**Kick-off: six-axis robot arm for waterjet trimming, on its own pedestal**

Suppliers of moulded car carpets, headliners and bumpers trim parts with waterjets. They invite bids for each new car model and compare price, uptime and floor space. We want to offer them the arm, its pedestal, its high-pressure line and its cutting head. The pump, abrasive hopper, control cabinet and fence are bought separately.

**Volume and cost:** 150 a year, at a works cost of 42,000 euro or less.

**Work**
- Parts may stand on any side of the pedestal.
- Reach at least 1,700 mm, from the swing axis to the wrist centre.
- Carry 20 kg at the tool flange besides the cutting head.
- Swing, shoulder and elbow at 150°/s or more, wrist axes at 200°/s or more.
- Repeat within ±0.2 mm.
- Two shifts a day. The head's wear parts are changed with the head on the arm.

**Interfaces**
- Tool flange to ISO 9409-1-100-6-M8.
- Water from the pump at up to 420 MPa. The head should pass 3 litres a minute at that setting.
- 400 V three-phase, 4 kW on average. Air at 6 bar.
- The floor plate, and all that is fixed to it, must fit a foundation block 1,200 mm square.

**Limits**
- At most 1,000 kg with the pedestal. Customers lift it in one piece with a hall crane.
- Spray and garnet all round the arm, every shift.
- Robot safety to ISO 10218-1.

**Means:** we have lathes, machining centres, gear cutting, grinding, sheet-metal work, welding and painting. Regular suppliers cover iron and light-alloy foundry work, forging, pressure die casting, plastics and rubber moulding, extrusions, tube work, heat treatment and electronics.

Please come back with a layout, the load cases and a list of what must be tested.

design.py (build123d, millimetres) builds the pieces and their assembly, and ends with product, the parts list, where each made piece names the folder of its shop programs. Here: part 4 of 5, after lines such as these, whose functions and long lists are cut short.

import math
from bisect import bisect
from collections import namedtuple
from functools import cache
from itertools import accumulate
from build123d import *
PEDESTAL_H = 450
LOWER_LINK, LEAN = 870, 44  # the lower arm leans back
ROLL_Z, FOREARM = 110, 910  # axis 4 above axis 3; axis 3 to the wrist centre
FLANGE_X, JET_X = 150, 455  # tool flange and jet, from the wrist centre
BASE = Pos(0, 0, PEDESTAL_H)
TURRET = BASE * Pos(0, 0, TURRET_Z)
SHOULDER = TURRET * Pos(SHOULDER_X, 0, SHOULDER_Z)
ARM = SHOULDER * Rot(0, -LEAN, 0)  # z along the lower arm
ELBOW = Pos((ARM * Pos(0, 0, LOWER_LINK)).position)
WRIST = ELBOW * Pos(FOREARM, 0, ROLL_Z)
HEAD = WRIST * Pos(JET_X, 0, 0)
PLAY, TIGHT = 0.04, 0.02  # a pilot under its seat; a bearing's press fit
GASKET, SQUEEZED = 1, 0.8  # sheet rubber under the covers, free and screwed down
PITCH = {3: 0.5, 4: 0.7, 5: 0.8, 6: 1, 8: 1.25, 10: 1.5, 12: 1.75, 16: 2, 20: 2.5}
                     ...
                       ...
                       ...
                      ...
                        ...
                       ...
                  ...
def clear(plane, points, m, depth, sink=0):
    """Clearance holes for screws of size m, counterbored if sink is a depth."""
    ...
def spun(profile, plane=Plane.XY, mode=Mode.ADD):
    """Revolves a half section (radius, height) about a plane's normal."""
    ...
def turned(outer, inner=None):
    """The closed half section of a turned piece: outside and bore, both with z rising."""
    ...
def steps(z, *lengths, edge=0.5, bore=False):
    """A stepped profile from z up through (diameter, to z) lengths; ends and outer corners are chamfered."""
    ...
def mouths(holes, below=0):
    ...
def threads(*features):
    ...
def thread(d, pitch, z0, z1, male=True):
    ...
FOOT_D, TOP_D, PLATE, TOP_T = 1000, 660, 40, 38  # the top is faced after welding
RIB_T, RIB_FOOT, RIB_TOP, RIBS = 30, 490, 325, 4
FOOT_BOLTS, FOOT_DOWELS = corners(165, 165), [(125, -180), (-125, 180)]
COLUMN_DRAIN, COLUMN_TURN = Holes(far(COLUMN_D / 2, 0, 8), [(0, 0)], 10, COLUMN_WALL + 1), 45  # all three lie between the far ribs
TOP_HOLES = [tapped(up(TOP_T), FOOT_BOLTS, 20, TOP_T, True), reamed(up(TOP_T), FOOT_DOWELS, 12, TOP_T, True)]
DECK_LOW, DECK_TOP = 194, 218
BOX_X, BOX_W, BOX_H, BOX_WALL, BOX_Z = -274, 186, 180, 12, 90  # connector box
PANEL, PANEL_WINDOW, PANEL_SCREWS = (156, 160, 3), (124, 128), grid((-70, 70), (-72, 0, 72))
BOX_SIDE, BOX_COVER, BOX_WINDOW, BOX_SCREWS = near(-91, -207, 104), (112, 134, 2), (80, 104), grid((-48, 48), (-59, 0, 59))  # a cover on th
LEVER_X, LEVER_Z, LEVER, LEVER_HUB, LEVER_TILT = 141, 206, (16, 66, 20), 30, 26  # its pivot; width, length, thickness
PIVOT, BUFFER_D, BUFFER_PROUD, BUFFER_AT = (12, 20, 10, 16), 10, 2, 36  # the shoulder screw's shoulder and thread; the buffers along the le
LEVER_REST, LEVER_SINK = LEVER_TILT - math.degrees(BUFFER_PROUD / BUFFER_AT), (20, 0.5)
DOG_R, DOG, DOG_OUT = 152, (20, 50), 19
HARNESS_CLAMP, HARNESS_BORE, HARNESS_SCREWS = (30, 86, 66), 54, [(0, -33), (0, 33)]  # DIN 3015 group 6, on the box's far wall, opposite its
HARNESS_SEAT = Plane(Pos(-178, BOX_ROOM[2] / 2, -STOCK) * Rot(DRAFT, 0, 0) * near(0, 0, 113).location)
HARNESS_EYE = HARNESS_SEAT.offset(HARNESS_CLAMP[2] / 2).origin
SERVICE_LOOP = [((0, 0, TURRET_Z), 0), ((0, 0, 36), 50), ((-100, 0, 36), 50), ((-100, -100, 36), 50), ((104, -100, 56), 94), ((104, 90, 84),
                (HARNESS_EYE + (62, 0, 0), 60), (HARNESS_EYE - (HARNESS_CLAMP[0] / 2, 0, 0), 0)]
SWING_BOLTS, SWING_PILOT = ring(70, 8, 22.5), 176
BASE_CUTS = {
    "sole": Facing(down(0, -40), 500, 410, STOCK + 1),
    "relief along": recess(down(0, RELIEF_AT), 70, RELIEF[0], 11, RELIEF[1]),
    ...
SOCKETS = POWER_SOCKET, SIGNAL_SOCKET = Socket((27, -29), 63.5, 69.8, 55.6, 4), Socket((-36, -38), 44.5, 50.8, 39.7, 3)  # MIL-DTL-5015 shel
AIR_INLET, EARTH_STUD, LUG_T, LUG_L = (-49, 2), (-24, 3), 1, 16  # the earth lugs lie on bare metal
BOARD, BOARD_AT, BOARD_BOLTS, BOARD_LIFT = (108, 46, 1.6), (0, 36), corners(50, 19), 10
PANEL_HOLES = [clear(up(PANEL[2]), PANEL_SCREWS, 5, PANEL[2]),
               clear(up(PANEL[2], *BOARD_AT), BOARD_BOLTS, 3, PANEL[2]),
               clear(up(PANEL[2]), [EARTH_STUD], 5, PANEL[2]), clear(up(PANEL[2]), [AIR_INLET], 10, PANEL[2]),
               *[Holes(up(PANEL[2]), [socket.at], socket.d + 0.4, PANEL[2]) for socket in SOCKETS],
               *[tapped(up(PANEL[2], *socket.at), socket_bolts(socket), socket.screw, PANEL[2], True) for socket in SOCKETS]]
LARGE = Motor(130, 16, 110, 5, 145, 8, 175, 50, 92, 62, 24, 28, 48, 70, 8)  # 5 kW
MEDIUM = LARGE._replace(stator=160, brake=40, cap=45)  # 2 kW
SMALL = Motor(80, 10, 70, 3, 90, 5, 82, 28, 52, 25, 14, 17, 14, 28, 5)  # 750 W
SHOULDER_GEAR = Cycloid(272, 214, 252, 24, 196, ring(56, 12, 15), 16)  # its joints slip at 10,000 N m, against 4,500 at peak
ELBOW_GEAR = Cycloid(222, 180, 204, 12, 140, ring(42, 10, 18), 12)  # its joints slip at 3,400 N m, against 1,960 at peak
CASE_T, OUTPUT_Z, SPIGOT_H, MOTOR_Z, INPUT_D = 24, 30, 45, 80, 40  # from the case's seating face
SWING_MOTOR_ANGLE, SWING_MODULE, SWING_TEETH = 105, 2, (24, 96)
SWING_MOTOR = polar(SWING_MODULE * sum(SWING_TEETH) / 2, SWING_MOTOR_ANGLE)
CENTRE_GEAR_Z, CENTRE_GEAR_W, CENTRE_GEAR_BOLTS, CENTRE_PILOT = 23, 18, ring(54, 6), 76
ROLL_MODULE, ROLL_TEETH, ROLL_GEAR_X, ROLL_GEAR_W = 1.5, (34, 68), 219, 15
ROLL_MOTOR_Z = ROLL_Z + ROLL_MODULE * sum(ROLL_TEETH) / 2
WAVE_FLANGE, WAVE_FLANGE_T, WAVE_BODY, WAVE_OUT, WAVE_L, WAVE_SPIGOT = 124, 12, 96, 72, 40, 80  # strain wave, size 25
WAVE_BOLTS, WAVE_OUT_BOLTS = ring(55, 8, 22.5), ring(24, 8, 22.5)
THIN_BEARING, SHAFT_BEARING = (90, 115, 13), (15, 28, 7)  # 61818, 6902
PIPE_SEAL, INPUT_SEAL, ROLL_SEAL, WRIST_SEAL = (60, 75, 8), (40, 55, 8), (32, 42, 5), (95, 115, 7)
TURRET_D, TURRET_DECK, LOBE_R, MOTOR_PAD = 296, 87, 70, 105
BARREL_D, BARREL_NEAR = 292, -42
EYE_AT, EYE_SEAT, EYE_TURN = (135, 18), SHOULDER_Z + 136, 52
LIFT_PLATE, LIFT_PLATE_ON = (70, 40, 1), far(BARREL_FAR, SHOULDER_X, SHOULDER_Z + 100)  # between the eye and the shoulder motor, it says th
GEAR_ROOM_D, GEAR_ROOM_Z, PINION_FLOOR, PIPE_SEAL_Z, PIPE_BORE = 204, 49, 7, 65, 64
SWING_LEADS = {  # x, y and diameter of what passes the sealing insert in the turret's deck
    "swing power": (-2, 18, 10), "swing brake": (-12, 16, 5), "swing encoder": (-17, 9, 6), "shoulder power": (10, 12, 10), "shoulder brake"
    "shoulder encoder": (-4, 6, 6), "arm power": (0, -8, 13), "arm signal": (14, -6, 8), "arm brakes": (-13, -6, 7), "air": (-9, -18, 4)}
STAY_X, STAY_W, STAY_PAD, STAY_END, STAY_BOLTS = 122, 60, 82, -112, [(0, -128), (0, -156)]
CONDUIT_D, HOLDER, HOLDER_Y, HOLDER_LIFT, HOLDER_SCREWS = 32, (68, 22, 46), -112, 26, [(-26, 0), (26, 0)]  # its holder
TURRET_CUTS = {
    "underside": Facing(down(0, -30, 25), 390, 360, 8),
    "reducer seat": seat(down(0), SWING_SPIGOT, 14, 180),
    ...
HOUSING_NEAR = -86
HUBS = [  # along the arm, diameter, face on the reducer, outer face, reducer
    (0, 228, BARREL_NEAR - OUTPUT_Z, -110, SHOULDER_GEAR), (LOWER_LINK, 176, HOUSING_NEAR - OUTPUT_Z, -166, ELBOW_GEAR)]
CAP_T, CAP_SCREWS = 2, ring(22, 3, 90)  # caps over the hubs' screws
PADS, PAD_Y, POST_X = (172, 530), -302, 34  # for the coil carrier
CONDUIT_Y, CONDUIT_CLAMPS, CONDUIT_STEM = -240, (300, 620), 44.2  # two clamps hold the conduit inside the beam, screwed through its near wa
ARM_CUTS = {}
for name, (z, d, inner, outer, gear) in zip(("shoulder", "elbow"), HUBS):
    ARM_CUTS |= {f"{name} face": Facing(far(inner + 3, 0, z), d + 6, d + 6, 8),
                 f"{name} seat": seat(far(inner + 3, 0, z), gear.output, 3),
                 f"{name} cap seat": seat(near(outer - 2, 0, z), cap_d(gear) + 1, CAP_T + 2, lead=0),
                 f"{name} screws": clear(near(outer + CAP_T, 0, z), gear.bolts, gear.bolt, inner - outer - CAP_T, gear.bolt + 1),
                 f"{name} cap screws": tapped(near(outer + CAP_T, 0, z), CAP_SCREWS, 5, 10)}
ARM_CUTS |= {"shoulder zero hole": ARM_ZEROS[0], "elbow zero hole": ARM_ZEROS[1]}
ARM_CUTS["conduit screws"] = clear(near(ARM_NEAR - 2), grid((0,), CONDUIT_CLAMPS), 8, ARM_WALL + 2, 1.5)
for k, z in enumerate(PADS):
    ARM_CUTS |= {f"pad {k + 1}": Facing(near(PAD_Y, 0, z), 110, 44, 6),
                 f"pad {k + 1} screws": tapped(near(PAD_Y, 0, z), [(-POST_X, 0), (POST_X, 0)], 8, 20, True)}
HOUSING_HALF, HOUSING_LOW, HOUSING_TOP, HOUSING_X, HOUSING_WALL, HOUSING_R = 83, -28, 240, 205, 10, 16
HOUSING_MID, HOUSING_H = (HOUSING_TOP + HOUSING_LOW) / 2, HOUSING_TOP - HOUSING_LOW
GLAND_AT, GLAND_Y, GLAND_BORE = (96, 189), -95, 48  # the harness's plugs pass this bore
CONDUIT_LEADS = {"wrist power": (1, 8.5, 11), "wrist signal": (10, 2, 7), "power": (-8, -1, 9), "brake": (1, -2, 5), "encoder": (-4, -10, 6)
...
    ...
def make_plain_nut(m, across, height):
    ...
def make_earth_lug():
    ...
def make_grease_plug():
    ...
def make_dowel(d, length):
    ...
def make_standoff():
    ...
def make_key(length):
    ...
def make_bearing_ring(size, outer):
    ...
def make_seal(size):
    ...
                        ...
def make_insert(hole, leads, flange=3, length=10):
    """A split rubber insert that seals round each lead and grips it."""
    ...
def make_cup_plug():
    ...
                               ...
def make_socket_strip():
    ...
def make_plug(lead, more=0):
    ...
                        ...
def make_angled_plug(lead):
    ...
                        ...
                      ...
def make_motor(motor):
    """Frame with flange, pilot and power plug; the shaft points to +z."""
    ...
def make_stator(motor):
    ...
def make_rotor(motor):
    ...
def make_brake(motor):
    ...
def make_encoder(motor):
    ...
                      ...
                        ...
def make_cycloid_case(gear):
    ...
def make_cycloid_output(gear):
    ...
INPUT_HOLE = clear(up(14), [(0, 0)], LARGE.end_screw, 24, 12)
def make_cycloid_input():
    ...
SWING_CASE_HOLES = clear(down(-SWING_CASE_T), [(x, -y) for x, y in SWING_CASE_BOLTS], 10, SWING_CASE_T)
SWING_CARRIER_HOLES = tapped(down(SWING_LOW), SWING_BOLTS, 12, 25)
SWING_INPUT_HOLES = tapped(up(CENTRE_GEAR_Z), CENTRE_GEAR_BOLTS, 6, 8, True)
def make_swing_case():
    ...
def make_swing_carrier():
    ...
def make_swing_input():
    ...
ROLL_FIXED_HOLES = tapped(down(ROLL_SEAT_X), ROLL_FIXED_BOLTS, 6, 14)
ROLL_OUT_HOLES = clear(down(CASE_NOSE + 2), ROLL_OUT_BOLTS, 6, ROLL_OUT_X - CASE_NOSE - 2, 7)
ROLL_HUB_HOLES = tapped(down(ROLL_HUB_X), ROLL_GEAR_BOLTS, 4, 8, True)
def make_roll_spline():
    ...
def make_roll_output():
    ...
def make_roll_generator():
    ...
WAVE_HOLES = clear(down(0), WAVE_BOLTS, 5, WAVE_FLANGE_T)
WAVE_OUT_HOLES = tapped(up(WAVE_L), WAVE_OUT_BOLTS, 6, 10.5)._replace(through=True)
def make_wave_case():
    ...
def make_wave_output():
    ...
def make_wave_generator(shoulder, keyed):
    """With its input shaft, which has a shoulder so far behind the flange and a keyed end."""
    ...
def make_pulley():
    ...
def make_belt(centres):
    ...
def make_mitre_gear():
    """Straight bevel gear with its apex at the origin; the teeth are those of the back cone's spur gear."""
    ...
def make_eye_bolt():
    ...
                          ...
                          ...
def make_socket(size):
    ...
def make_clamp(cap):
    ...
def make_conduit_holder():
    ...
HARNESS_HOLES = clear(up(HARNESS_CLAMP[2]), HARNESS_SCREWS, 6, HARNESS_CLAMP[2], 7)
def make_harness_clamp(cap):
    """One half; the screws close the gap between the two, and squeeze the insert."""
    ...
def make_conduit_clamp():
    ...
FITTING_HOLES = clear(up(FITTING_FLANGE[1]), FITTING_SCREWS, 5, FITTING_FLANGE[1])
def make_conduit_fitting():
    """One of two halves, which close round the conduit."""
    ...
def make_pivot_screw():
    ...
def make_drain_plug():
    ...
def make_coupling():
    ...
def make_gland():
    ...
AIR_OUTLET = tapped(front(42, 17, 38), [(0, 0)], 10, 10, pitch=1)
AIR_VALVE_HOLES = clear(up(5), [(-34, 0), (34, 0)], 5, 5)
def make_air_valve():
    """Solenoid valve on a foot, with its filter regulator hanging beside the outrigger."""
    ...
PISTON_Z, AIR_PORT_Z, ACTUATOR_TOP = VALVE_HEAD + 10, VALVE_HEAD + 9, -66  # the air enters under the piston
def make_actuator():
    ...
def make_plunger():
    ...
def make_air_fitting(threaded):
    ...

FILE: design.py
def make_garnet_barb():
    with BuildPart() as barb:
        spun(turned(steps(-6, (6, 0), (9, 4), (6.5, 12), (7.5, 18), edge=0.4), steps(-6, (3.5, 18), edge=0, bore=True)))
    return barb.part


def make_valve_seat():
    low, top = SEAT_LOW + HEAD_CONE, SEAT_TOP - HEAD_CONE
    with BuildPart() as body:
        spun(turned([(HEAD_TIP / 2, SEAT_LOW), (HEAD_ROOT / 2, low), (SEAT_D / 2, low), (SEAT_D / 2, top), (HEAD_ROOT / 2, top), (HEAD_TIP / 2, SEAT_TOP)], [(0.6, SEAT_LOW), (0.6, SEAT_TOP)]))
    return body.part


def make_orifice():
    low, top = MIXER_FLOOR - ORIFICE_PILOT, ORIFICE_TOP - HEAD_CONE
    with BuildPart() as mount:
        spun(turned([*steps(low, (CHAMBER_D - TIGHT, MIXER_FLOOR), (ORIFICE_FLANGE[0], top), edge=0.3), (HEAD_ROOT / 2, top), (HEAD_TIP / 2, ORIFICE_TOP)],
                    steps(low, (1.5, ORIFICE_TOP - 1), (0.35, ORIFICE_TOP), edge=0, bore=True)))
    return mount.part


def make_mixing_tube():
    with BuildPart() as tube:
        spun([(0.51, JET_Z), (1.5, JET_Z), (FOCUS_D / 2, JET_Z + 8), (FOCUS_D / 2, JET_Z + FOCUS_L), (2.5, JET_Z + FOCUS_L), (0.51, JET_Z + FOCUS_L - 7)])
    return tube.part


# ================================================================ where the pieces sit
def on(frame, plane, turn=0): return frame * plane.location * Rot(0, 0, turn)
def mouths_at(frame, holes, below): return [frame * place for place in mouths(holes, below)]
def heads(frame, holes): return mouths_at(frame, holes, holes.sink[1] if holes.sink else 0)
def each(frames, holes): return [place for frame in frames for place in heads(frame, holes)]


def abreast(corners, offset):
    """The corners and radii of one lead in a bundle, from those of the bundle's middle and the lead's offset at the start."""
    points, offset = [Vector(point) for point, _ in corners], Vector(offset)
    lead = [(points[0] + offset, 0)]
    for before, point, beyond, (_, radius) in zip(points, points[1:], points[2:], corners[1:]):
        heading, onward = (point - before).normalized(), (beyond - point).normalized()
        normal, angle = heading.cross(onward).normalized(), heading.get_angle(onward)
        inward = offset.dot(normal.cross(heading))
        lead.append((point + offset - heading * inward * math.tan(math.radians(angle / 2)), radius - inward))
        offset = offset.rotate(Axis((0, 0, 0), normal), angle)
    return lead + [(points[-1] + offset, 0)]


PANEL_AT = on(BASE, rear(BOX_X - SQUEEZED, 0, BOX_Z))
BOARD_SITS = PANEL_AT * Pos(*BOARD_AT, -BOARD_LIFT) * Rot(180, 0, 0)
SOCKETS_AT = [PANEL_AT * Pos(*socket.at, PANEL[2]) for socket in SOCKETS]
BOX_COVER_AT = on(BASE, BOX_SIDE.offset(SQUEEZED))
LUGS_AT = [PANEL_AT * Pos(*EARTH_STUD) * Rot(0, 0, 90) * Rot(0, 180, 0), heads(BASE, BASE_CUTS["earth screw"])[0] * Rot(0, 0, -90)]
PIVOT_AT, HARNESS_AT = on(BASE, BASE_CUTS["pivot"].plane), on(BASE, HARNESS_SEAT)
HARNESS_GRIP_AT = on(BASE, Plane(HARNESS_EYE, abreast(SERVICE_LOOP, (1, 0, 0))[-1][0] - SERVICE_LOOP[-1][0], (1, 0, 0)).offset(HARNESS_CLAMP[0] / 2))
SWING_PIPE_AT = BASE * Pos(0, 0, DECK_LOW)
SWING_INPUT_AT = TURRET * Rot(0, 0, SWING_MOTOR_ANGLE)
CENTRE_GEAR_AT = SWING_INPUT_AT * Pos(0, 0, CENTRE_GEAR_Z)
SWING_BEARING_AT = TURRET * Pos(0, 0, GEAR_ROOM_Z)
SWING_MOTOR_AT = on(TURRET, down(MOTOR_PAD, *SWING_MOTOR), -90)
SWING_ROTOR_AT = on(TURRET, down(MOTOR_PAD, *SWING_MOTOR), -SWING_MOTOR_ANGLE - 180 - 180 / SWING_TEETH[0])
SWING_PINION_AT = SWING_ROTOR_AT * Pos(0, 0, LARGE.neck_l)
SHOULDER_GEAR_AT, ELBOW_GEAR_AT = on(SHOULDER, near(BARREL_NEAR)), on(ELBOW, near(HOUSING_NEAR))
SHOULDER_MOTOR_AT, ELBOW_MOTOR_AT = (gear * Pos(0, 0, -MOTOR_Z) * Rot(0, 0, 90) for gear in (SHOULDER_GEAR_AT, ELBOW_GEAR_AT))
CAPS_AT = [on(ARM, near(outer + CAP_T, 0, z)) for z, _, _, outer, _ in HUBS]
CONDUIT_CLAMPS_AT, FITTING_AT = [on(ARM, far(CONDUIT_Y - CONDUIT_STEM, 0, z)) for z in CONDUIT_CLAMPS], on(ELBOW, near(GLAND_Y, *GLAND_AT))
ROLL_AXIS, ROLL_PLATE_AT = on(ELBOW, front(0, 0, ROLL_Z)), on(ELBOW, front(HOUSING_X))
ROLL_MOTOR_AT = on(ELBOW, front(HOUSING_X, 0, ROLL_MOTOR_Z), -90)
ROLL_ROTOR_AT = ROLL_MOTOR_AT * Rot(0, 0, 90)
ROLL_PINION_AT, ROLL_WHEEL_AT, ROLL_PIPE_AT = ROLL_ROTOR_AT * Pos(0, 0, SMALL.neck_l), ROLL_AXIS * Pos(0, 0, ROLL_GEAR_X), ROLL_AXIS * Pos(0, 0, HOUSING_X)
HATCH_AT = on(ELBOW, rear(HATCH_X - SQUEEZED, 0, HATCH_Z))
STRIP_AT = HATCH_AT * Pos(0, -STRIP_Z)
PLUGS_AT = [*heads(TURRET, TURRET_CUTS["grease plugs"]), *heads(TURRET, TURRET_CUTS["shoulder grease plugs"]), *heads(ELBOW, HOUSING_CUTS["grease plugs"]),
            *[on(ELBOW, GEAR_CASE_CUTS[name].plane) for name in ("grease plug", "grease outlet")], *[on(WRIST, WRIST_CUTS[f"{name} grease plugs"].plane) for name in ("upper", "lower")]]
BEND_AXIS, TWIST_AXIS = on(WRIST, near(0)), on(WRIST, front(0))
BEND_GEAR_AT, TWIST_GEAR_AT = on(WRIST, near(BEND_SEAT_Y + WAVE_FLANGE_T)), TWIST_AXIS * Pos(0, 0, WRIST_NOSE)
BEND_PLATE_AT, TWIST_PLATE_AT = on(WRIST, far(FORK_Y, BEND_MOTOR_X)), on(WRIST, near(-FORK_Y, TWIST_MOTOR_X))
BEND_MOTOR_AT, TWIST_MOTOR_AT = BEND_PLATE_AT * Rot(0, 0, 90), TWIST_PLATE_AT * Rot(0, 0, 90)
SMALL_AT = [ROLL_MOTOR_AT, BEND_MOTOR_AT, TWIST_MOTOR_AT]
PULLEYS_AT = [on(WRIST, far(BELT_Y)), BEND_MOTOR_AT * Pos(0, 0, SMALL.neck_l), BEND_AXIS * Pos(0, 0, BELT_Y), TWIST_MOTOR_AT * Pos(0, 0, SMALL.neck_l)]
SHAFT_BEARINGS_AT = [BEND_AXIS * Pos(0, 0, z) for z in (SHAFT_INNER, TRUNNION_END - SHAFT_BEARING[2])]
BRACKET_AT = on(WRIST, near(BRACKET_Y + BRACKET_T))
COVERS_AT = [WRIST, WRIST * Rot(180, 0, 0)]
CARRIER_AT = on(ARM, near(CARRIER_Y + CARRIER_T))
HOLDER_AT = on(TURRET, up(STAY_PAD, 0, HOLDER_Y))
STAY_AT = TURRET * Pos(STAY_X, STAY_BEND_Y, STAY_PAD)
STUDS_AT = [on(frame, near(y, x, z)) for frame, y in ((SHOULDER, STAY_Y), (ELBOW, CARRIER_Y)) for x, z in STUDS]
ELBOW_COIL_AT = ARM * Pos(0, LINE_Y, COUPLING_Z) * Rot(0, -CROSSING, 0)
JUNCTIONS_AT = [CARRIER_AT * Pos(0, COUPLING_Z, CARRIER_T) * Rot(0, 0, CROSSING), on(ELBOW, up(OUTRIGGER_TOP, FRONT_BLOCK_X, TOP_LINE_Y), -90)]
CORNER_AT = on(ELBOW, up(OUTRIGGER_TOP - CORNER_NOSE, -COIL_R, RISER_Y))
AIR_VALVE_SITS = on(ELBOW, up(OUTRIGGER_TOP, *AIR_VALVE_AT))
INLET_POST_AT = on(Location(), rear(TUBE_LIFT + INLET_POST[2] - BASE_COIL_R, INLET_POST_Y, PLATE), 180)
CLAMPS_AT = [*[INLET_POST_AT * Pos(along, BASE_COIL_Z - PLATE, INLET_POST[2]) * Rot(0, 0, 90) for along in INLET_CLAMPS],
             *[on(ARM, far(STRUT_Y, COIL_R, z)) for z in STRUT_CLAMPS],
             *[on(ELBOW, near(DROP_Y, -COIL_R, z)) for z in DROP_CLAMPS],
             *[on(WRIST, near(TUBE_LIFT, TOOL_LINE_X, z)) for z in TOOL_CLAMPS],
             *[on(ELBOW, up(OUTRIGGER_TOP, x, TOP_LINE_Y), 90) for x in LEAD_CLAMPS]]
TUBES_AT = {"Base coil": Location(), "Swing coil": Location(), "Shoulder coil": ARM, "Elbow coil": ELBOW_COIL_AT, "Top line": ELBOW, "Forearm coil": ELBOW, "Tool line": ELBOW}
TIPS_AT = [frame * tip.location for name, frame in TUBES_AT.items() for tip in tips(name)][1:]  # the pump's line brings the inlet's coupling
COUPLINGS_AT = [on(TUBES_AT[name], tips(name)[1].offset(-COUPLING_TIP)) for name in ("Base coil", "Swing coil", "Forearm coil")]
SPLINTS_AT = [COUPLINGS_AT[k] * Rot(90, 0, 0) * Rot(0, turn, 0) for k in (0, 2) for turn in (0, 180)]
CLAMP_HOLES = clear(up(CLAMP[2]), CLAMP_SCREWS, 5, CLAMP[2])
def holes_of(name, k=0): return TURNED[name].holes[k]

# Cap screws in the joints are of class 12.9. Every screw is set with a medium thread locker, which also seals the through threads.
SCREWS = {  # name: standard part, body, places
    "Foot screw": ("ISO4762 M20x50", "pedestal", heads(BASE, BASE_CUTS["foot screws"])),
    "Harness clamp screw": ("ISO4762 M6x70", "pedestal", heads(HARNESS_AT, HARNESS_HOLES)),
    "Panel screw": ("ISO7380 M5x10", "pedestal", heads(PANEL_AT, PANEL_HOLES[0])),
    "Box cover screw": ("ISO7380 M5x10", "pedestal", heads(BOX_COVER_AT, BOX_COVER_HOLES)),
    "Power socket screw": ("ISO4762 M4x6", "pedestal", heads(SOCKETS_AT[0], socket_holes(POWER_SOCKET))),
    "Socket screw": ("ISO4762 M3x6", "pedestal", heads(SOCKETS_AT[1], socket_holes(SIGNAL_SOCKET))),
    "Standoff screw": ("ISO4762 M3x6", "pedestal", heads(PANEL_AT, PANEL_HOLES[1])),
    "Board screw": ("ISO4762 M3x6", "pedestal", heads(BOARD_SITS, clear(up(BOARD[2]), BOARD_BOLTS, 3, 0))),
    "Earth stud": ("ISO7380 M5x12", "pedestal", heads(PANEL_AT, PANEL_HOLES[2])),
    "Earth screw": ("ISO4762 M5x10", "pedestal", [LUGS_AT[1] * Pos(0, 0, LUG_T + 1)]),
    "Swing carrier screw": ("ISO4762 M12x45", "pedestal", heads(BASE, clear(down(DECK_LOW), SWING_BOLTS, 12, 0))),
    "Swing pipe screw": ("ISO4762 M5x16", "pedestal", heads(SWING_PIPE_AT, holes_of("Swing pipe"))),
    "Inlet clamp screw": ("ISO4762 M5x35", "pedestal", each(CLAMPS_AT[:2], CLAMP_HOLES)),
    "Base splint screw": ("ISO4762 M5x14 A2", "pedestal", each(SPLINTS_AT[:2], SPLINT_CUTS[-1])),
    "Swing case screw": ("ISO4762 M10x45", "turret", heads(TURRET, SWING_CASE_HOLES)),
    "Centre gear screw": ("ISO4762 M6x25", "swing input", heads(CENTRE_GEAR_AT, holes_of("Centre gear"))),
    "Swing pinion screw": ("ISO4762 M8x30", "swing rotor", [SWING_PINION_AT * Pos(0, 0, PINION_L + 3)]),
    "Swing motor screw": ("ISO4762 M8x30", "turret", heads(SWING_MOTOR_AT, motor_holes(LARGE))),
    "Shoulder motor screw": ("ISO4762 M8x30", "turret", heads(SHOULDER_MOTOR_AT, motor_holes(LARGE))),
    "Shoulder case screw": ("ISO4762 M8x30", "turret", heads(SHOULDER_GEAR_AT, case_holes(SHOULDER_GEAR))),
    "Stay screw": ("ISO4762 M10x25", "turret", heads(TURRET, clear(up(STAY_PAD + STAY_T, STAY_X), STAY_BOLTS, 10, 0))),
    "Holder screw": ("ISO4762 M6x16", "turret", heads(HOLDER_AT, clear(up(6), HOLDER_SCREWS, 6, 0))),
    "Shoulder input screw": ("ISO4762 M8x25", "shoulder rotor", heads(SHOULDER_GEAR_AT, INPUT_HOLE)),
    "Elbow input screw": ("ISO4762 M8x25", "elbow rotor", heads(ELBOW_GEAR_AT, INPUT_HOLE)),
    "Strut clamp screw": ("ISO4762 M5x35", "turret", each(CLAMPS_AT[2:6], CLAMP_HOLES)),
    "Shoulder hub screw": ("ISO4762 M16x40", "lower arm", heads(ARM, ARM_CUTS["shoulder screws"])),
    "Elbow hub screw": ("ISO4762 M12x50", "lower arm", heads(ARM, ARM_CUTS["elbow screws"])),
    "Hub cap screw": ("ISO7380 M5x10", "lower arm", each(CAPS_AT, clear(up(CAP_T), CAP_SCREWS, 5, 0))),
    "Carrier screw": ("ISO7380 M8x70", "lower arm", heads(CARRIER_AT, CARRIER_HOLES[1])),
    "Conduit clamp screw": ("ISO7380 M8x20", "lower arm", heads(ARM, ARM_CUTS["conduit screws"])),
    "Coupling screw": ("ISO4762 M5x30", "lower arm", heads(JUNCTIONS_AT[0], JUNCTION_CUTS[-1])),
    "Elbow case screw": ("ISO4762 M8x30", "elbow", heads(ELBOW_GEAR_AT, case_holes(ELBOW_GEAR))),
    "Elbow motor screw": ("ISO4762 M8x30", "elbow", heads(ELBOW_MOTOR_AT, motor_holes(MEDIUM))),
    "Gear case screw": ("ISO4762 M8x40", "elbow", heads(ELBOW, GEAR_CASE_CUTS["flange screws"])),
    "Roll spline screw": ("ISO4762 M6x25", "elbow", heads(ELBOW, GEAR_CASE_CUTS["reducer screws"])),
    "Roll motor screw": ("ISO4762 M5x20", "elbow", heads(ROLL_MOTOR_AT, motor_holes(SMALL))),
    "Roll pipe screw": ("ISO4762 M4x12", "elbow", heads(ROLL_PIPE_AT, holes_of("Roll pipe"))),
    "Hatch screw": ("ISO7380 M5x10", "elbow", heads(HATCH_AT, HATCH_HOLES[0])),
    "Strip screw": ("ISO7380 M5x10", "elbow", heads(HATCH_AT, HATCH_HOLES[1])),
    "Conduit fitting screw": ("ISO7380 M5x16", "elbow", heads(FITTING_AT, FITTING_HOLES)),
    "Outrigger screw": ("ISO7380 M8x45", "elbow", heads(ELBOW, clear(up(OUTRIGGER_TOP), grid(RAILS, RAIL_BOLTS), 8, 0))),
    "Block screw": ("ISO4762 M5x30", "elbow", heads(JUNCTIONS_AT[1], JUNCTION_CUTS[-1])),
    "Corner screw": ("ISO4762 M5x12 A2", "elbow", heads(CORNER_AT, CORNER_CUTS[-1])),
    "Lead clamp screw": ("ISO4762 M5x35", "elbow", each(CLAMPS_AT[10:], CLAMP_HOLES)),
    "Forearm splint screw": ("ISO4762 M5x14 A2", "elbow", each(SPLINTS_AT[2:], SPLINT_CUTS[-1])),
    "Drop clamp screw": ("ISO4762 M5x35", "elbow", each(CLAMPS_AT[6:8], CLAMP_HOLES)),
    "Air valve screw": ("ISO4762 M5x12 A2", "elbow", heads(AIR_VALVE_SITS, AIR_VALVE_HOLES)),
    "Roll wheel screw": ("ISO4762 M4x16", "roll input", heads(ROLL_WHEEL_AT, holes_of("Roll wheel"))),
    "Roll pinion screw": ("ISO4762 M5x12", "roll rotor", [ROLL_PINION_AT * Pos(0, 0, ROLL_GEAR_W + 2)]),

    "Forearm screw": ("ISO4762 M6x30", "forearm", heads(ROLL_AXIS, ROLL_OUT_HOLES)),
    "Bend motor screw": ("ISO4762 M5x16", "forearm", heads(BEND_MOTOR_AT, motor_holes(SMALL))),
    "Twist motor screw": ("ISO4762 M5x16", "forearm", heads(TWIST_MOTOR_AT, motor_holes(SMALL))),
    "Bend plate screw": ("ISO4762 M5x16", "forearm", heads(BEND_PLATE_AT, clear(up(MOTOR_PLATE[2]), PLATE_SCREWS, 5, 0))),
    "Twist plate screw": ("ISO4762 M5x16", "forearm", heads(TWIST_PLATE_AT, clear(up(MOTOR_PLATE[2]), PLATE_SCREWS, 5, 0))),
    "Bend case screw": ("ISO4762 M5x20", "forearm", heads(BEND_GEAR_AT, WAVE_HOLES)),
    "Far cover screw": ("ISO4762 M4x10 A2", "forearm", heads(COVERS_AT[0], COVER_HOLES)),
    "Near cover screw": ("ISO4762 M4x10 A2", "forearm", heads(COVERS_AT[1], COVER_HOLES)),
    "Bend input set screw": ("ISO4026 M4x8", "bend input", [PULLEYS_AT[0] * rear(-15, 0, PULLEY_W / 2).location]),
    "Bend rotor set screw": ("ISO4026 M4x8", "bend rotor", [PULLEYS_AT[1] * rear(-15, 0, PULLEY_W / 2).location]),
    "Twist pulley set screw": ("ISO4026 M4x8", "twist shaft", [PULLEYS_AT[2] * rear(-15, 0, PULLEY_W / 2).location]),
    "Twist rotor set screw": ("ISO4026 M4x8", "twist rotor", [PULLEYS_AT[3] * rear(-15, 0, PULLEY_W / 2).location]),
    "Shaft mitre set screw": ("ISO4026 M4x8", "twist shaft", [BEND_AXIS * rear(-15, 0, MITRE_BACK - 6).location]),
    "Input mitre set screw": ("ISO4026 M4x8", "twist input", [TWIST_AXIS * rear(-15, 0, MITRE_BACK - 6).location]),
    "Wrist screw": ("ISO4762 M6x16", "wrist", heads(WRIST, clear(near(BEND_OUT_Y - 7), WAVE_OUT_BOLTS, 6, 0))),
    "Trunnion screw": ("ISO7380 M5x35", "wrist", heads(BEND_AXIS, clear(up(TRUNNION_END + RETAINER[2]), TRUNNION_BOLTS, 5, 0))),
    "Nose screw": ("ISO4762 M5x30 A2", "wrist", heads(TWIST_AXIS, holes_of("Wrist nose"))),
    "Flange screw": ("ISO4762 M6x16 A2", "tool", heads(TWIST_AXIS, holes_of("Tool flange"))),
    "Adapter screw": ("ISO4762 M8x25 A2", "tool", heads(TWIST_AXIS, holes_of("Tool adapter"))[1:5]),
    "Bracket screw": ("ISO4762 M8x110 A2", "tool", heads(BRACKET_AT, BRACKET_CUTS["flange screws"])),
    "Valve screw": ("ISO4762 M6x50 A2", "tool", heads(HEAD, VALVE_CUTS[-1])),
    "Tool clamp screw": ("ISO4762 M5x50 A2", "tool", each(CLAMPS_AT[8:10], CLAMP_HOLES)),
}


def screws(name): return [place * make_screw(SCREWS[name][0]) for place in SCREWS[name][2]]
def placed(places, piece): return [place * piece for place in places]


if __name__ == "__main__":
    LARGE_AT = [SWING_MOTOR_AT, SHOULDER_MOTOR_AT]
    THIN_AT, WAVES_AT = [SWING_BEARING_AT, BEND_AXIS * Pos(0, 0, TINE_BEARING_Y)], [BEND_GEAR_AT, TWIST_GEAR_AT]
    assembly = Compound(children=[
        Location() * make_pedestal_foot(),  # Pedestal foot-1
        Pos(0, 0, PLATE) * Rot(0, 0, COLUMN_TURN) * make_pedestal_column(),  # Pedestal column-1
        *placed([Rot(0, 0, 360 * k / RIBS) * near(RIB_T / 2, 0, PLATE).location for k in range(RIBS)], make_pedestal_rib()),  # Pedestal rib
        Pos(0, 0, PEDESTAL_H - TOP_T) * make_pedestal_top(),  # Pedestal top-1
        INLET_POST_AT * make_inlet_post(),  # Inlet post-1
        *placed([BASE * Pos(x, y, -15) for x, y in FOOT_DOWELS], make_dowel(12, 30)),  # Foot dowel
        BASE * make_base(),  # Base-1
        *placed(heads(BASE, BASE_CUTS["fixture holes"]), make_cup_plug()),  # Cup plug
        on(BASE, BOX_SIDE) * make_box_gasket(),  # Box gasket-1
        BOX_COVER_AT * make_box_cover(),  # Box cover-1
        PIVOT_AT * Rot(0, 0, -LEVER_REST) * make_stop_lever(),  # Stop lever-1
        PIVOT_AT * make_pivot_screw(),  # Pivot screw-1
        *placed([on(BASE, cut.plane.offset(-cut.depth)) for cut in (BASE_CUTS["buffer seat 1"], BASE_CUTS["buffer seat 2"])], make_dowel(BUFFER_D - PLAY, LEVER[2])),  # Stop buffer
        HARNESS_AT * make_harness_clamp(cap=False),  # Harness clamp base-1
        HARNESS_AT * make_harness_clamp(cap=True),  # Harness clamp cap-1
        HARNESS_GRIP_AT * make_insert(HARNESS_BORE, SWING_LEADS, 0, HARNESS_CLAMP[0]),  # Harness grip-1
        PANEL_AT * Pos(0, 0, -SQUEEZED) * make_panel_gasket(),  # Panel gasket-1
        PANEL_AT * make_connector_plate(),  # Connector plate-1
        *placed(LUGS_AT, make_earth_lug()),  # Earth lug
        *placed(LUGS_AT, sleeve(10, 5.3, LUG_T, LUG_T + 1)),  # Toothed lock washer
        LUGS_AT[0] * Pos(0, 0, LUG_T + 1) * make_plain_nut(5, 8, 4.7),  # Earth nut-1
        PANEL_AT * Pos(*AIR_INLET, PANEL[2]) * make_air_fitting(12),  # Air inlet-1
        PANEL_AT * Pos(*AIR_INLET, -5) * make_plain_nut(10, 16, 5),  # Air inlet nut-1
        SOCKETS_AT[0] * make_socket(POWER_SOCKET),  # Power socket-1
        SOCKETS_AT[1] * make_socket(SIGNAL_SOCKET),  # Socket-1
        *placed([BOARD_SITS * Pos(x, y, -BOARD_LIFT) for x, y in BOARD_BOLTS], make_standoff()),  # Standoff
        BOARD_SITS * make_board(),  # Brake board-1
        SWING_PIPE_AT * make_swing_pipe(),  # Swing pipe-1
        TURRET * Pos(0, 0, TURRET_DECK) * make_insert(PIPE_BORE, SWING_LEADS, flange=0),  # Pipe grommet-1
        TURRET * make_swing_carrier(),  # Swing reducer carrier-1
        TURRET * make_swing_case(),  # Swing reducer case-1
        SWING_INPUT_AT * make_swing_input(),  # Swing reducer input-1
        CENTRE_GEAR_AT * make_centre_gear(),  # Centre gear-1
        *placed(THIN_AT, make_bearing_ring(THIN_BEARING, False)),  # Thin bearing inner ring
        *placed(THIN_AT, make_bearing_ring(THIN_BEARING, True)),  # Thin bearing outer ring
        TURRET * Pos(0, 0, PIPE_SEAL_Z) * make_seal(PIPE_SEAL),  # Swing pipe seal-1
        TURRET * make_turret(),  # Turret-1
        on(TURRET, up(EYE_SEAT, *EYE_AT), EYE_TURN) * make_eye_bolt(),  # Eye bolt-1
        on(TURRET, LIFT_PLATE_ON) * make_lifting_plate(),  # Lifting plate-1
        TURRET * Pos(-DOG_R, 0, -DOG_OUT) * make_dowel(DOG[0] + TIGHT, DOG[1]),  # Stop dog-1
        *placed(PLUGS_AT, make_grease_plug()),  # Grease plug
        *placed(LARGE_AT, make_motor(LARGE)),  # Large motor frame
        *placed(LARGE_AT, make_stator(LARGE)),  # Large motor stator
        *placed([SWING_ROTOR_AT, SHOULDER_MOTOR_AT], make_rotor(LARGE)),  # Large motor rotor
        *placed(LARGE_AT, make_brake(LARGE)),  # Large motor brake
        *placed(LARGE_AT, make_encoder(LARGE)),  # Large motor encoder
        SWING_PINION_AT * make_swing_pinion(),  # Swing pinion-1
        SWING_PINION_AT * sleeve(30, 8.4, PINION_L, PINION_L + 3),  # Swing pinion washer-1
        SHOULDER_GEAR_AT * make_cycloid_case(SHOULDER_GEAR),  # Shoulder reducer case-1
        SHOULDER_GEAR_AT * Rot(0, 0, LEAN) * make_cycloid_output(SHOULDER_GEAR),  # Shoulder reducer output-1
        SHOULDER_GEAR_AT * Rot(0, 0, 90) * make_cycloid_input(),  # Shoulder reducer input-1
        *placed([gear * Pos(0, 0, -SPIGOT_H - 3) * Rot(180, 0, 0) for gear in (SHOULDER_GEAR_AT, ELBOW_GEAR_AT)], make_seal(INPUT_SEAL)),  # Input seal
        ARM * make_lower_arm(),  # Lower arm-1
        CAPS_AT[0] * make_shoulder_cap(),  # Shoulder cap-1
        CAPS_AT[1] * make_elbow_cap(),  # Elbow cap-1
        *placed(CONDUIT_CLAMPS_AT, make_conduit_clamp()),  # Conduit clamp
        ELBOW_GEAR_AT * make_cycloid_case(ELBOW_GEAR),  # Elbow reducer case-1
        ELBOW_GEAR_AT * Rot(0, 0, LEAN) * make_cycloid_output(ELBOW_GEAR),  # Elbow reducer output-1
        ELBOW_GEAR_AT * Rot(0, 0, 90) * make_cycloid_input(),  # Elbow reducer input-1
        ELBOW * make_elbow_housing(),  # Elbow housing-1
        ELBOW_MOTOR_AT * make_motor(MEDIUM),  # Elbow motor frame-1
        ELBOW_MOTOR_AT * make_stator(MEDIUM),  # Elbow motor stator-1
        ELBOW_MOTOR_AT * make_rotor(MEDIUM),  # Elbow motor rotor-1
        ELBOW_MOTOR_AT * make_brake(MEDIUM),  # Elbow motor brake-1
        ELBOW_MOTOR_AT * make_encoder(MEDIUM),  # Elbow motor encoder-1
        on(ELBOW, HOUSING_CUTS["lead hole"].plane) * make_insert(LEAD_HOLE, HOUSING_LEADS),  # Lead grommet-1
        FITTING_AT * make_insert(GLAND_BORE, CONDUIT_LEADS, flange=0),  # Conduit grommet-1
        *placed([FITTING_AT, FITTING_AT * Rot(0, 0, 180)], make_conduit_fitting()),  # Conduit fitting
        on(ELBOW, HOUSING_CUTS["drain"].plane) * make_drain_plug(),  # Drain plug-1
        HATCH_AT * Pos(0, 0, -SQUEEZED) * make_hatch_gasket(),  # Hatch gasket-1
        HATCH_AT * make_hatch(),  # Hatch-1
        STRIP_AT * make_socket_strip(),  # Socket strip-1
        on(STRIP_AT, strip_socket("trunk", "power")) * make_plug("power", TRUNK_PLUG),  # Trunk power plug-1
        on(STRIP_AT, strip_socket("trunk", "encoder")) * make_plug("encoder", TRUNK_PLUG),  # Trunk encoder plug-1
        *placed([on(STRIP_AT, strip_socket(motor, "power")) for motor in ("roll", "bend", "twist")], make_plug("power")),  # Power plug
        *placed([on(STRIP_AT, strip_socket(motor, "encoder")) for motor in ("roll", "bend", "twist")], make_plug("encoder")),  # Encoder plug
        *placed([on(motor, motor_socket("power")) for motor in SMALL_AT], make_angled_plug("power")),  # Motor power plug
        *placed([on(motor, motor_socket("encoder")) for motor in SMALL_AT], make_angled_plug("encoder")),  # Motor encoder plug
        *placed([ROLL_PLATE_AT * Pos(y, HOUSING_MID + z, -ROLL_DOWEL_IN) for y, z in ROLL_DOWELS], make_dowel(*ROLL_DOWEL)),  # Roll dowel
        ROLL_PLATE_AT * make_roll_motor_plate(),  # Roll motor plate-1
        ELBOW * make_roll_gear_case(),  # Roll gear case-1
        *placed(SMALL_AT, make_motor(SMALL)),  # Small motor frame
        *placed(SMALL_AT, make_stator(SMALL)),  # Small motor stator
        *placed([ROLL_ROTOR_AT, *SMALL_AT[1:]], make_rotor(SMALL)),  # Small motor rotor
        *placed(SMALL_AT, make_brake(SMALL)),  # Small motor brake
        *placed(SMALL_AT, make_encoder(SMALL)),  # Small motor encoder
        ROLL_PINION_AT * make_roll_pinion(),  # Roll pinion-1
        ROLL_PINION_AT * sleeve(20, 5.3, ROLL_GEAR_W, ROLL_GEAR_W + 2),  # Roll pinion washer-1
        ROLL_WHEEL_AT * make_roll_wheel(),  # Roll wheel-1
        ROLL_WHEEL_AT * make_seal(ROLL_SEAL),  # Roll pipe seal-1
        ROLL_PIPE_AT * make_roll_pipe(),  # Roll pipe-1
        ROLL_PIPE_AT * Pos(0, 0, -4) * Rot(180, 0, 0) * make_insert(ROLL_PIPE_BORE, from_behind(gripped(0))),  # Roll pipe grip-1
        on(WRIST, front(BUSH_X)) * make_insert(NECK_BORE, gripped(-1), flange=0),  # Neck grip-1
        ROLL_AXIS * make_roll_spline(),  # Roll reducer spline-1
        ROLL_AXIS * make_roll_output(),  # Roll reducer output-1
        ROLL_AXIS * make_roll_generator(),  # Roll reducer generator-1
        WRIST * make_forearm(),  # Forearm-1
        *placed([on(cover, far(COVER_Y)) for cover in COVERS_AT], make_cover_gasket()),  # Cover gasket
        *placed(COVERS_AT, make_forearm_cover()),  # Forearm cover
        *placed([BEND_PLATE_AT, TWIST_PLATE_AT], make_wrist_motor_plate()),  # Wrist motor plate
        *placed(PULLEYS_AT, make_pulley()),  # Pulley
        PULLEYS_AT[0] * make_belt(-BEND_MOTOR_X),  # Bend belt-1
        PULLEYS_AT[2] * make_belt(-TWIST_MOTOR_X),  # Twist belt-1
        *placed(WAVES_AT, make_wave_case()),  # Wrist reducer case
        *placed(WAVES_AT, make_wave_output()),  # Wrist reducer output
        BEND_GEAR_AT * make_wave_generator(BELT_Y - BEND_SEAT_Y - WAVE_FLANGE_T, PULLEY_W),  # Bend wave generator-1
        TWIST_GEAR_AT * make_wave_generator(WRIST_NOSE - MITRE_BACK, 19),  # Twist wave generator-1
        WRIST * make_wrist_body(),  # Wrist body-1
        BEND_AXIS * make_trunnion(),  # Trunnion-1
        BEND_AXIS * Pos(0, 0, WRIST_SEAL_Y) * make_seal(WRIST_SEAL),  # Wrist seal-1
        BEND_AXIS * Pos(0, 0, TRUNNION_END) * make_bearing_retainer(),  # Bearing retainer-1
        *placed(SHAFT_BEARINGS_AT, make_bearing_ring(SHAFT_BEARING, False)),  # Shaft bearing inner ring
        *placed(SHAFT_BEARINGS_AT, make_bearing_ring(SHAFT_BEARING, True)),  # Shaft bearing outer ring
        BEND_AXIS * make_twist_shaft(),  # Twist shaft-1
        BEND_AXIS * make_shaft_spacer(),  # Shaft spacer-1
        on(BEND_AXIS, KEY_SEATS[0].plane.offset(-3)) * make_key(SHAFT_KEYS[0][1]),  # Mitre key-1
        on(BEND_AXIS, KEY_SEATS[1].plane.offset(-3)) * make_key(SHAFT_KEYS[1][1]),  # Pulley key-1
        *placed([BEND_AXIS, TWIST_AXIS], make_mitre_gear()),  # Mitre gear
        TWIST_AXIS * make_wrist_nose(),  # Wrist nose-1
        TWIST_AXIS * make_tool_flange(),  # Tool flange-1
        TWIST_AXIS * Pos(*TOOL_DOWEL[0], FLANGE_X - 10) * make_dowel(8, 24),  # Tool dowel-1
        TWIST_AXIS * make_tool_adapter(),  # Tool adapter-1
        *placed(mouths_at(TWIST_AXIS, holes_of("Tool adapter", 2), HEAD_DOWEL[1] / 2), make_dowel(*HEAD_DOWEL)),  # Bracket dowel
        *placed(mouths_at(BRACKET_AT, BRACKET_CUTS["valve dowels"], HEAD_DOWEL[1] / 2), make_dowel(*HEAD_DOWEL)),  # Valve dowel
        BRACKET_AT * make_tool_bracket(),  # Tool bracket-1
        on(WRIST, near(BRACKET_Y, TOOL_LINE_X, sum(TOOL_CLAMPS) / 2)) * make_clamp_riser(),  # Clamp riser-1
        HEAD * make_valve_body(),  # Valve body-1
        HEAD * make_actuator(),  # Air actuator-1
        HEAD * make_plunger(),  # Valve needle-1
        HEAD * Pos(0, 0, ACTUATOR_TOP) * make_air_fitting(10),  # Breather-1
        HEAD * sleeve(*NEEDLE_SEAL[:2], SEAL_Z - NEEDLE_SEAL[2], SEAL_Z),  # Needle seal-1
        HEAD * make_valve_seat(),  # Valve seat-1
        HEAD * make_nozzle_tube(),  # Nozzle tube-1
        HEAD * make_nozzle_liner(),  # Nozzle liner-1
        HEAD * make_orifice(),  # Orifice-1
        HEAD * make_mixing_body(),  # Mixing body-1
        on(HEAD, GARNET) * make_garnet_barb(),  # Garnet inlet-1
        HEAD * make_mixing_tube(),  # Mixing tube-1
        HEAD * sleeve(17, FOCUS_D - 0.3, MIXER_END - 4, MIXER_END + 0.8),  # Ferrule-1
        HEAD * make_nozzle_nut(),  # Nozzle nut-1
        HEAD * make_splash_disc(),  # Splash disc-1
        HOLDER_AT * make_conduit_holder(),  # Conduit holder-1
        STAY_AT * make_coil_stay(),  # Coil stay-1
        *placed(STUDS_AT[:3], make_shoulder_stud()),  # Shoulder stud
        *placed(STUDS_AT[3:], make_elbow_stud()),  # Elbow stud
        *placed([stud * Pos(0, 0, -t) * Rot(180, 0, 0) for stud, t in zip(STUDS_AT, 3 * [STAY_T] + 3 * [CARRIER_T])], make_nut()),  # Stud nut
        *placed([stud * Pos(0, 0, length + CARRIER_T) for stud, length in zip(STUDS_AT, 3 * [STUD_L] + 3 * [ELBOW_STUD_L])], make_nut(dome=True)),  # Dome nut
        on(SHOULDER, near(STRUT_Y)) * make_coil_strut(),  # Coil strut-1
        *placed([on(ARM, near(PAD_Y, x, z)) for x, z in CARRIER_POSTS], make_carrier_post()),  # Carrier post
        CARRIER_AT * make_coil_carrier(),  # Coil carrier-1
        on(ELBOW, near(CARRIER_Y - ELBOW_STUD_L)) * make_coil_cheek(),  # Coil cheek-1
        *placed(heads(ELBOW, HOUSING_CUTS["outrigger screws"]), make_outrigger_post()),  # Outrigger post
        ELBOW * OUTRIGGER_AT * make_outrigger(),  # Outrigger-1
        on(ELBOW, front(GUSSET_X - OUTRIGGER_T / 2, DROP_Y + OUTRIGGER_T, OUTRIGGER_Z)) * make_gusset(),  # Gusset-1
        *placed(JUNCTIONS_AT, make_junction_block()),  # Junction block
        CORNER_AT * make_corner_block(),  # Corner block-1
        AIR_VALVE_SITS * make_air_valve(),  # Air valve-1
        on(AIR_VALVE_SITS, AIR_OUTLET.plane) * make_air_fitting(7),  # Air outlet-1
        *placed([tip * Pos(0, 0, PORT_DEPTH) for tip in TIPS_AT], make_gland()),  # Gland
        *placed(TIPS_AT, sleeve(COLLAR_D, TUBE_D, *COLLAR_SPAN)),  # Collar
        *placed(CLAMPS_AT, make_clamp(cap=False)),  # Clamp base
        *placed(CLAMPS_AT, make_clamp(cap=True)),  # Clamp cap
        Location() * make_base_coil(),  # Base coil-1
        Location() * make_guard("Base coil"),  # Base coil sleeve-1
        Location() * make_swing_coil(),  # Swing coil-1
        Location() * make_guard("Swing coil"),  # Swing coil sleeve-1
        *placed(COUPLINGS_AT, make_coupling()),  # Coupling
        *placed(SPLINTS_AT, make_coupling_splint()),  # Coupling splint
        ARM * make_shoulder_coil(),  # Shoulder coil-1
        ELBOW_COIL_AT * make_elbow_coil(),  # Elbow coil-1
        ELBOW * make_top_line(),  # Top line-1
        ELBOW * make_forearm_coil(),  # Forearm coil-1
        ELBOW * make_guard("Forearm coil"),  # Forearm coil sleeve-1
        ELBOW * make_tool_line(),  # Tool line-1
        ELBOW * make_guard("Tool line"),  # Tool line sleeve-1
        *screws("Foot screw"),  # Foot screw
        *screws("Harness clamp screw"),  # Harness clamp screw
        *screws("Panel screw"),  # Panel screw
        *screws("Box cover screw"),  # Box cover screw
        *screws("Power socket screw"),  # Power socket screw
        *screws("Socket screw"),  # Socket screw
        *screws("Standoff screw"),  # Standoff screw
        *screws("Board screw"),  # Board screw
        *screws("Earth stud"),  # Earth stud
        *screws("Earth screw"),  # Earth screw
        *screws("Swing carrier screw"),  # Swing carrier screw
        *screws("Swing pipe screw"),  # Swing pipe screw
        *screws("Inlet clamp screw"),  # Inlet clamp screw
        *screws("Base splint screw"),  # Base splint screw
        *screws("Swing case screw"),  # Swing case screw
        *screws("Centre gear screw"),  # Centre gear screw
        *screws("Swing pinion screw"),  # Swing pinion screw
        *screws("Swing motor screw"),  # Swing motor screw
        *screws("Shoulder motor screw"),  # Shoulder motor screw
        *screws("Shoulder case screw"),  # Shoulder case screw
        *screws("Stay screw"),  # Stay screw
        *screws("Holder screw"),  # Holder screw
        *screws("Shoulder input screw"),  # Shoulder input screw
        *screws("Elbow input screw"),  # Elbow input screw
        *screws("Strut clamp screw"),  # Strut clamp screw
        *screws("Shoulder hub screw"),  # Shoulder hub screw
        *screws("Elbow hub screw"),  # Elbow hub screw
        *screws("Hub cap screw"),  # Hub cap screw
        *screws("Carrier screw"),  # Carrier screw
        *screws("Conduit clamp screw"),  # Conduit clamp screw
        *screws("Coupling screw"),  # Coupling screw
        *screws("Elbow case screw"),  # Elbow case screw

        *screws("Elbow motor screw"),  # Elbow motor screw
        *screws("Gear case screw"),  # Gear case screw
        *screws("Roll spline screw"),  # Roll spline screw
        *screws("Roll motor screw"),  # Roll motor screw
        *screws("Roll pipe screw"),  # Roll pipe screw
        *screws("Hatch screw"),  # Hatch screw
        *screws("Strip screw"),  # Strip screw
        *screws("Conduit fitting screw"),  # Conduit fitting screw
        *screws("Outrigger screw"),  # Outrigger screw
        *screws("Block screw"),  # Block screw
        *screws("Corner screw"),  # Corner screw
        *screws("Lead clamp screw"),  # Lead clamp screw
        *screws("Forearm splint screw"),  # Forearm splint screw
        *screws("Drop clamp screw"),  # Drop clamp screw
        *screws("Air valve screw"),  # Air valve screw
        *screws("Roll wheel screw"),  # Roll wheel screw
        *screws("Roll pinion screw"),  # Roll pinion screw
        *screws("Forearm screw"),  # Forearm screw
        *screws("Bend motor screw"),  # Bend motor screw
        *screws("Twist motor screw"),  # Twist motor screw
        *screws("Bend plate screw"),  # Bend plate screw
        *screws("Twist plate screw"),  # Twist plate screw
        *screws("Bend case screw"),  # Bend case screw
        *screws("Far cover screw"),  # Far cover screw
        *screws("Near cover screw"),  # Near cover screw
        *screws("Bend input set screw"),  # Bend input set screw
        *screws("Bend rotor set screw"),  # Bend rotor set screw
        *screws("Twist pulley set screw"),  # Twist pulley set screw
        *screws("Twist rotor set screw"),  # Twist rotor set screw
        *screws("Shaft mitre set screw"),  # Shaft mitre set screw
        *screws("Input mitre set screw"),  # Input mitre set screw
        *screws("Wrist screw"),  # Wrist screw
        *screws("Trunnion screw"),  # Trunnion screw
        *screws("Nose screw"),  # Nose screw
        *screws("Flange screw"),  # Flange screw
        *screws("Adapter screw"),  # Adapter screw
        *screws("Bracket screw"),  # Bracket screw
        *screws("Valve screw"),  # Valve screw
        *screws("Tool clamp screw"),  # Tool clamp screw
    ])

    # ============================================================ product
    def one(*names): return [name if name[-1].isdigit() else f"{name}-1" for name in names]
    def many(name, first, last=None): return [f"{name}-{k}" for k in range(*((first, last + 1) if last else (1, first + 1)))]
    def every(name): return many(name, len(SCREWS[name][2]))
    def fixed_part(motor, k): return [f"{motor} motor {part}-{k}" for part in ("frame", "stator", "brake", "encoder")]
    def whole(motor, k): return fixed_part(motor, k) + [f"{motor} motor rotor-{k}"]
    def bearing(name, k): return [f"{name} bearing inner ring-{k}", f"{name} bearing outer ring-{k}"]
    def motor_plugs_of(k): return [f"Motor {lead} plug-{k}" for lead in STRIP_ROWS]
    def clamps(first, last): return many("Clamp base", first, last) + many("Clamp cap", first, last)
    def fittings(first, last): return many("Gland", first, last) + many("Collar", first, last)
    def at(frame, *point): return [round(v, 2) for v in (frame * Pos(*point)).position] if point else at(frame, 0, 0, 0)
    def way(frame, *to): return [round(v, 4) for v in (frame * Pos(*to)).position - frame.position]

    BLUE, STEEL, ALLOY = "#1c3a9c paint", "steel", "#a8abae anodised aluminium"

    def made(name, material, finish, *cuts, more=()):
        planned = threads(*cuts) + list(more)
        return {name: {"folder": name.lower().replace(" ", "_"), "material": material, "finish": finish, **({"threads": planned} if planned else {})}}

    def bought(name, sold_as, finish, grams, *cuts, more=(), material="steel"):
        tapped_in = threads(*cuts) + list(more)
        return {name: {"bought": sold_as, "finish": finish, "material": material, "grams": grams, **({"threads": tapped_in} if tapped_in else {})}}

    def servo(name, motor, sold_as, grams):
        return (bought(f"{name} motor frame", sold_as, "#2c2c2e paint", 0.22 * grams, material="aluminium") | bought(f"{name} motor stator", sold_as, "copper", 0.38 * grams)
                | bought(f"{name} motor rotor", sold_as, STEEL, 0.22 * grams, shaft_end(motor)) | bought(f"{name} motor brake", sold_as, "#2c2c2e paint", 0.15 * grams)
                | bought(f"{name} motor encoder", sold_as, "#c0282e plastic", 0.03 * grams, material="PC"))

    def cycloid(name, gear, sold_as, grams):
        return (bought(f"{name} reducer case", sold_as, BLUE, 0.35 * grams) | bought(f"{name} reducer output", sold_as, STEEL, 0.65 * grams - 450, output_holes(gear))
                | bought(f"{name} reducer input", sold_as, STEEL, 450))

    def stud(name, length):
        return made(name, "stainless steel 303", "stainless steel", more=[thread(12, PITCH[12], -STUD_THREADS[0], -3), thread(12, PITCH[12], length + STUD_THREADS[1], length + 3)])

    def tube_threads(name):
        return [{"male": True, "d": TUBE_D, "pitch": TUBE_PITCH, "from": list(tip.offset(TUBE_CONE).origin), "to": list(tip.offset(TUBE_THREAD).origin)} for tip in tips(name)]

    SWING_UNIT = "hollow cycloidal reducer 250 across, 36.75:1, 1176 N m, with seals and main bearings for a tilt of 3920 N m, 7840 for a moment"
    ROLL_UNIT = "hollow strain wave reducer size 32, 50:1, 99 N m, with seals and a crossed roller bearing for a tilt of 580 N m"
    WRIST_UNIT, ACTUATOR = "strain wave reducer size 25, 80:1, 82 N m, with input shaft, crossed roller bearing and seals", "air actuator 6 bar with needle, spring closed, for 420 MPa valve"
    PAINTED_OVER = ("Foot screw", "Conduit clamp screw", "Conduit fitting screw", "Box cover screw", "Shoulder case screw", "Hub cap screw", "Carrier screw", "Elbow case screw", "Gear case screw", "Outrigger screw", "Far cover screw", "Near cover screw")
    IRON, CAST_AL, MILD, AL, GEAR, SHAFT, WET = "ductile iron", "aluminium A356", "mild steel S235", "aluminium 6061-T6", "alloy steel 42CrMo4", "steel C45", "stainless steel 316"
    HARD = "stainless steel 420"
    PIECES = (
        made("Pedestal foot", MILD, BLUE) | made("Pedestal column", MILD, BLUE) | made("Pedestal rib", MILD, BLUE) | made("Pedestal top", MILD, BLUE, *TOP_HOLES)
        | made("Inlet post", MILD, BLUE, INLET_HOLES) | made("Base", IRON, BLUE, *BASE_CUTS.values()) | made("Stop lever", "structural steel S355", BLUE)
        | made("Box cover", MILD, BLUE) | made("Box gasket", "rubber EPDM", "black rubber")
        | made("Connector plate", MILD, BLUE, *PANEL_HOLES) | made("Brake board", "FR4", "green") | made("Swing pipe", SHAFT, "blackened steel")
        | made("Panel gasket", "rubber EPDM", "black rubber") | made("Hatch gasket", "rubber EPDM", "black rubber") | made("Cover gasket", "rubber EPDM", "black rubber")
        | made("Turret", IRON, BLUE, *TURRET_CUTS.values()) | made("Centre gear", GEAR, STEEL) | made("Swing pinion", GEAR, STEEL)
        | made("Lower arm", IRON, BLUE, *ARM_CUTS.values()) | made("Shoulder cap", MILD, BLUE) | made("Elbow cap", MILD, BLUE)
        | made("Elbow housing", CAST_AL, BLUE, *HOUSING_CUTS.values()) | made("Hatch", MILD, BLUE) | made("Roll motor plate", AL, BLUE, *ROLL_PLATE_CUTS.values())
        | made("Roll gear case", CAST_AL, BLUE, *GEAR_CASE_CUTS.values()) | made("Roll pinion", GEAR, STEEL) | made("Roll wheel", GEAR, STEEL) | made("Roll pipe", SHAFT, "blackened steel")
        | made("Forearm", CAST_AL, BLUE, *FOREARM_CUTS.values()) | made("Forearm cover", CAST_AL, BLUE) | made("Wrist motor plate", MILD, "zinc steel", *MOTOR_PLATE_CUTS)
        | made("Wrist body", CAST_AL, BLUE, *WRIST_CUTS.values()) | made("Trunnion", HARD, "stainless steel") | made("Bearing retainer", MILD, "zinc steel")
        | made("Twist shaft", GEAR, STEEL) | made("Shaft spacer", SHAFT, STEEL) | made("Wrist nose", AL, BLUE)
        | made("Tool flange", "stainless steel 304", "stainless steel", *TURNED["Tool flange"].holes) | made("Tool adapter", AL, ALLOY)
        | made("Tool bracket", AL, ALLOY, *BRACKET_CUTS.values()) | made("Clamp riser", AL, ALLOY) | made("Coupling splint", AL, ALLOY, *SPLINT_CUTS) | made("Valve body", HARD, "stainless steel", *VALVE_CUTS)
        | made("Nozzle tube", HARD, "stainless steel", more=[thread(d, HEAD_PITCH, *span) for d, span in zip((HEAD_THREAD, VALVE_THREAD), NOZZLE_THREADS)])
        | made("Nozzle liner", WET, "stainless steel")
        | made("Mixing body", WET, "stainless steel", *GARNET_CUTS, more=[thread(NUT_THREAD, HEAD_PITCH, MIXER_END, MIXER_LOW - 3), thread(HEAD_THREAD, HEAD_PITCH, MIXER_TOP, MIXER_FLOOR + 2.5, False)])
        | made("Nozzle nut", WET, "stainless steel", more=[thread(NUT_THREAD, HEAD_PITCH, MIXER_LOW - 1, MIXER_END - 1.5, False)]) | made("Splash disc", "TPU", "#7fd8e0 plastic")
        | made("Coil stay", MILD, BLUE) | made("Coil strut", MILD, BLUE, *STRUT_HOLES) | made("Coil carrier", MILD, BLUE, *CARRIER_HOLES) | made("Coil cheek", MILD, BLUE)
        | stud("Shoulder stud", STUD_L) | stud("Elbow stud", ELBOW_STUD_L)
        | made("Carrier post", SHAFT, BLUE) | made("Outrigger post", AL, BLUE) | made("Outrigger", MILD, BLUE, *OUTRIGGER_HOLES) | made("Gusset", MILD, BLUE)
        | made("Junction block", HARD, "stainless steel", *JUNCTION_CUTS) | made("Corner block", HARD, "stainless steel", *CORNER_CUTS)
        | {name: piece for run in RUNS for name, piece in made(run, WET, "stainless steel", more=tube_threads(run)).items()}
        | servo("Large", LARGE, "AC servo motor 400 V 5 kW 15.8 N m 5000 rpm, 130 flange, with thermal protector, 24 V brake and batteryless absolute encoder", 16500)
        | servo("Elbow", MEDIUM, "AC servo motor 400 V 2 kW 7 N m 5000 rpm, 130 flange, with thermal protector, 24 V brake and batteryless absolute encoder", 11000)
        | servo("Small", SMALL, "AC servo motor 400 V 750 W 2.4 N m 6000 rpm, 80 flange, with thermal protector, 24 V brake and batteryless absolute encoder", 2900)
        | bought("Swing reducer case", SWING_UNIT, STEEL, 7500) | bought("Swing reducer carrier", SWING_UNIT, STEEL, 11000, SWING_CARRIER_HOLES) | bought("Swing reducer input", SWING_UNIT, STEEL, 1100, SWING_INPUT_HOLES)
        | cycloid("Shoulder", SHOULDER_GEAR, "cycloidal reducer 272 across, 164:1, 2400 N m, with main bearings and seals", 26000) | cycloid("Elbow", ELBOW_GEAR, "cycloidal reducer 222 across, 153:1, 784 N m, with main bearings and seals", 13100)
        | bought("Roll reducer spline", ROLL_UNIT, STEEL, 1900, ROLL_FIXED_HOLES) | bought("Roll reducer output", ROLL_UNIT, BLUE, 2000) | bought("Roll reducer generator", ROLL_UNIT, STEEL, 550, ROLL_HUB_HOLES)
        | bought("Wrist reducer case", WRIST_UNIT, BLUE, 1250) | bought("Wrist reducer output", WRIST_UNIT, STEEL, 600, WAVE_OUT_HOLES)
        | bought("Bend wave generator", WRIST_UNIT, STEEL, 220) | bought("Twist wave generator", WRIST_UNIT, STEEL, 340)
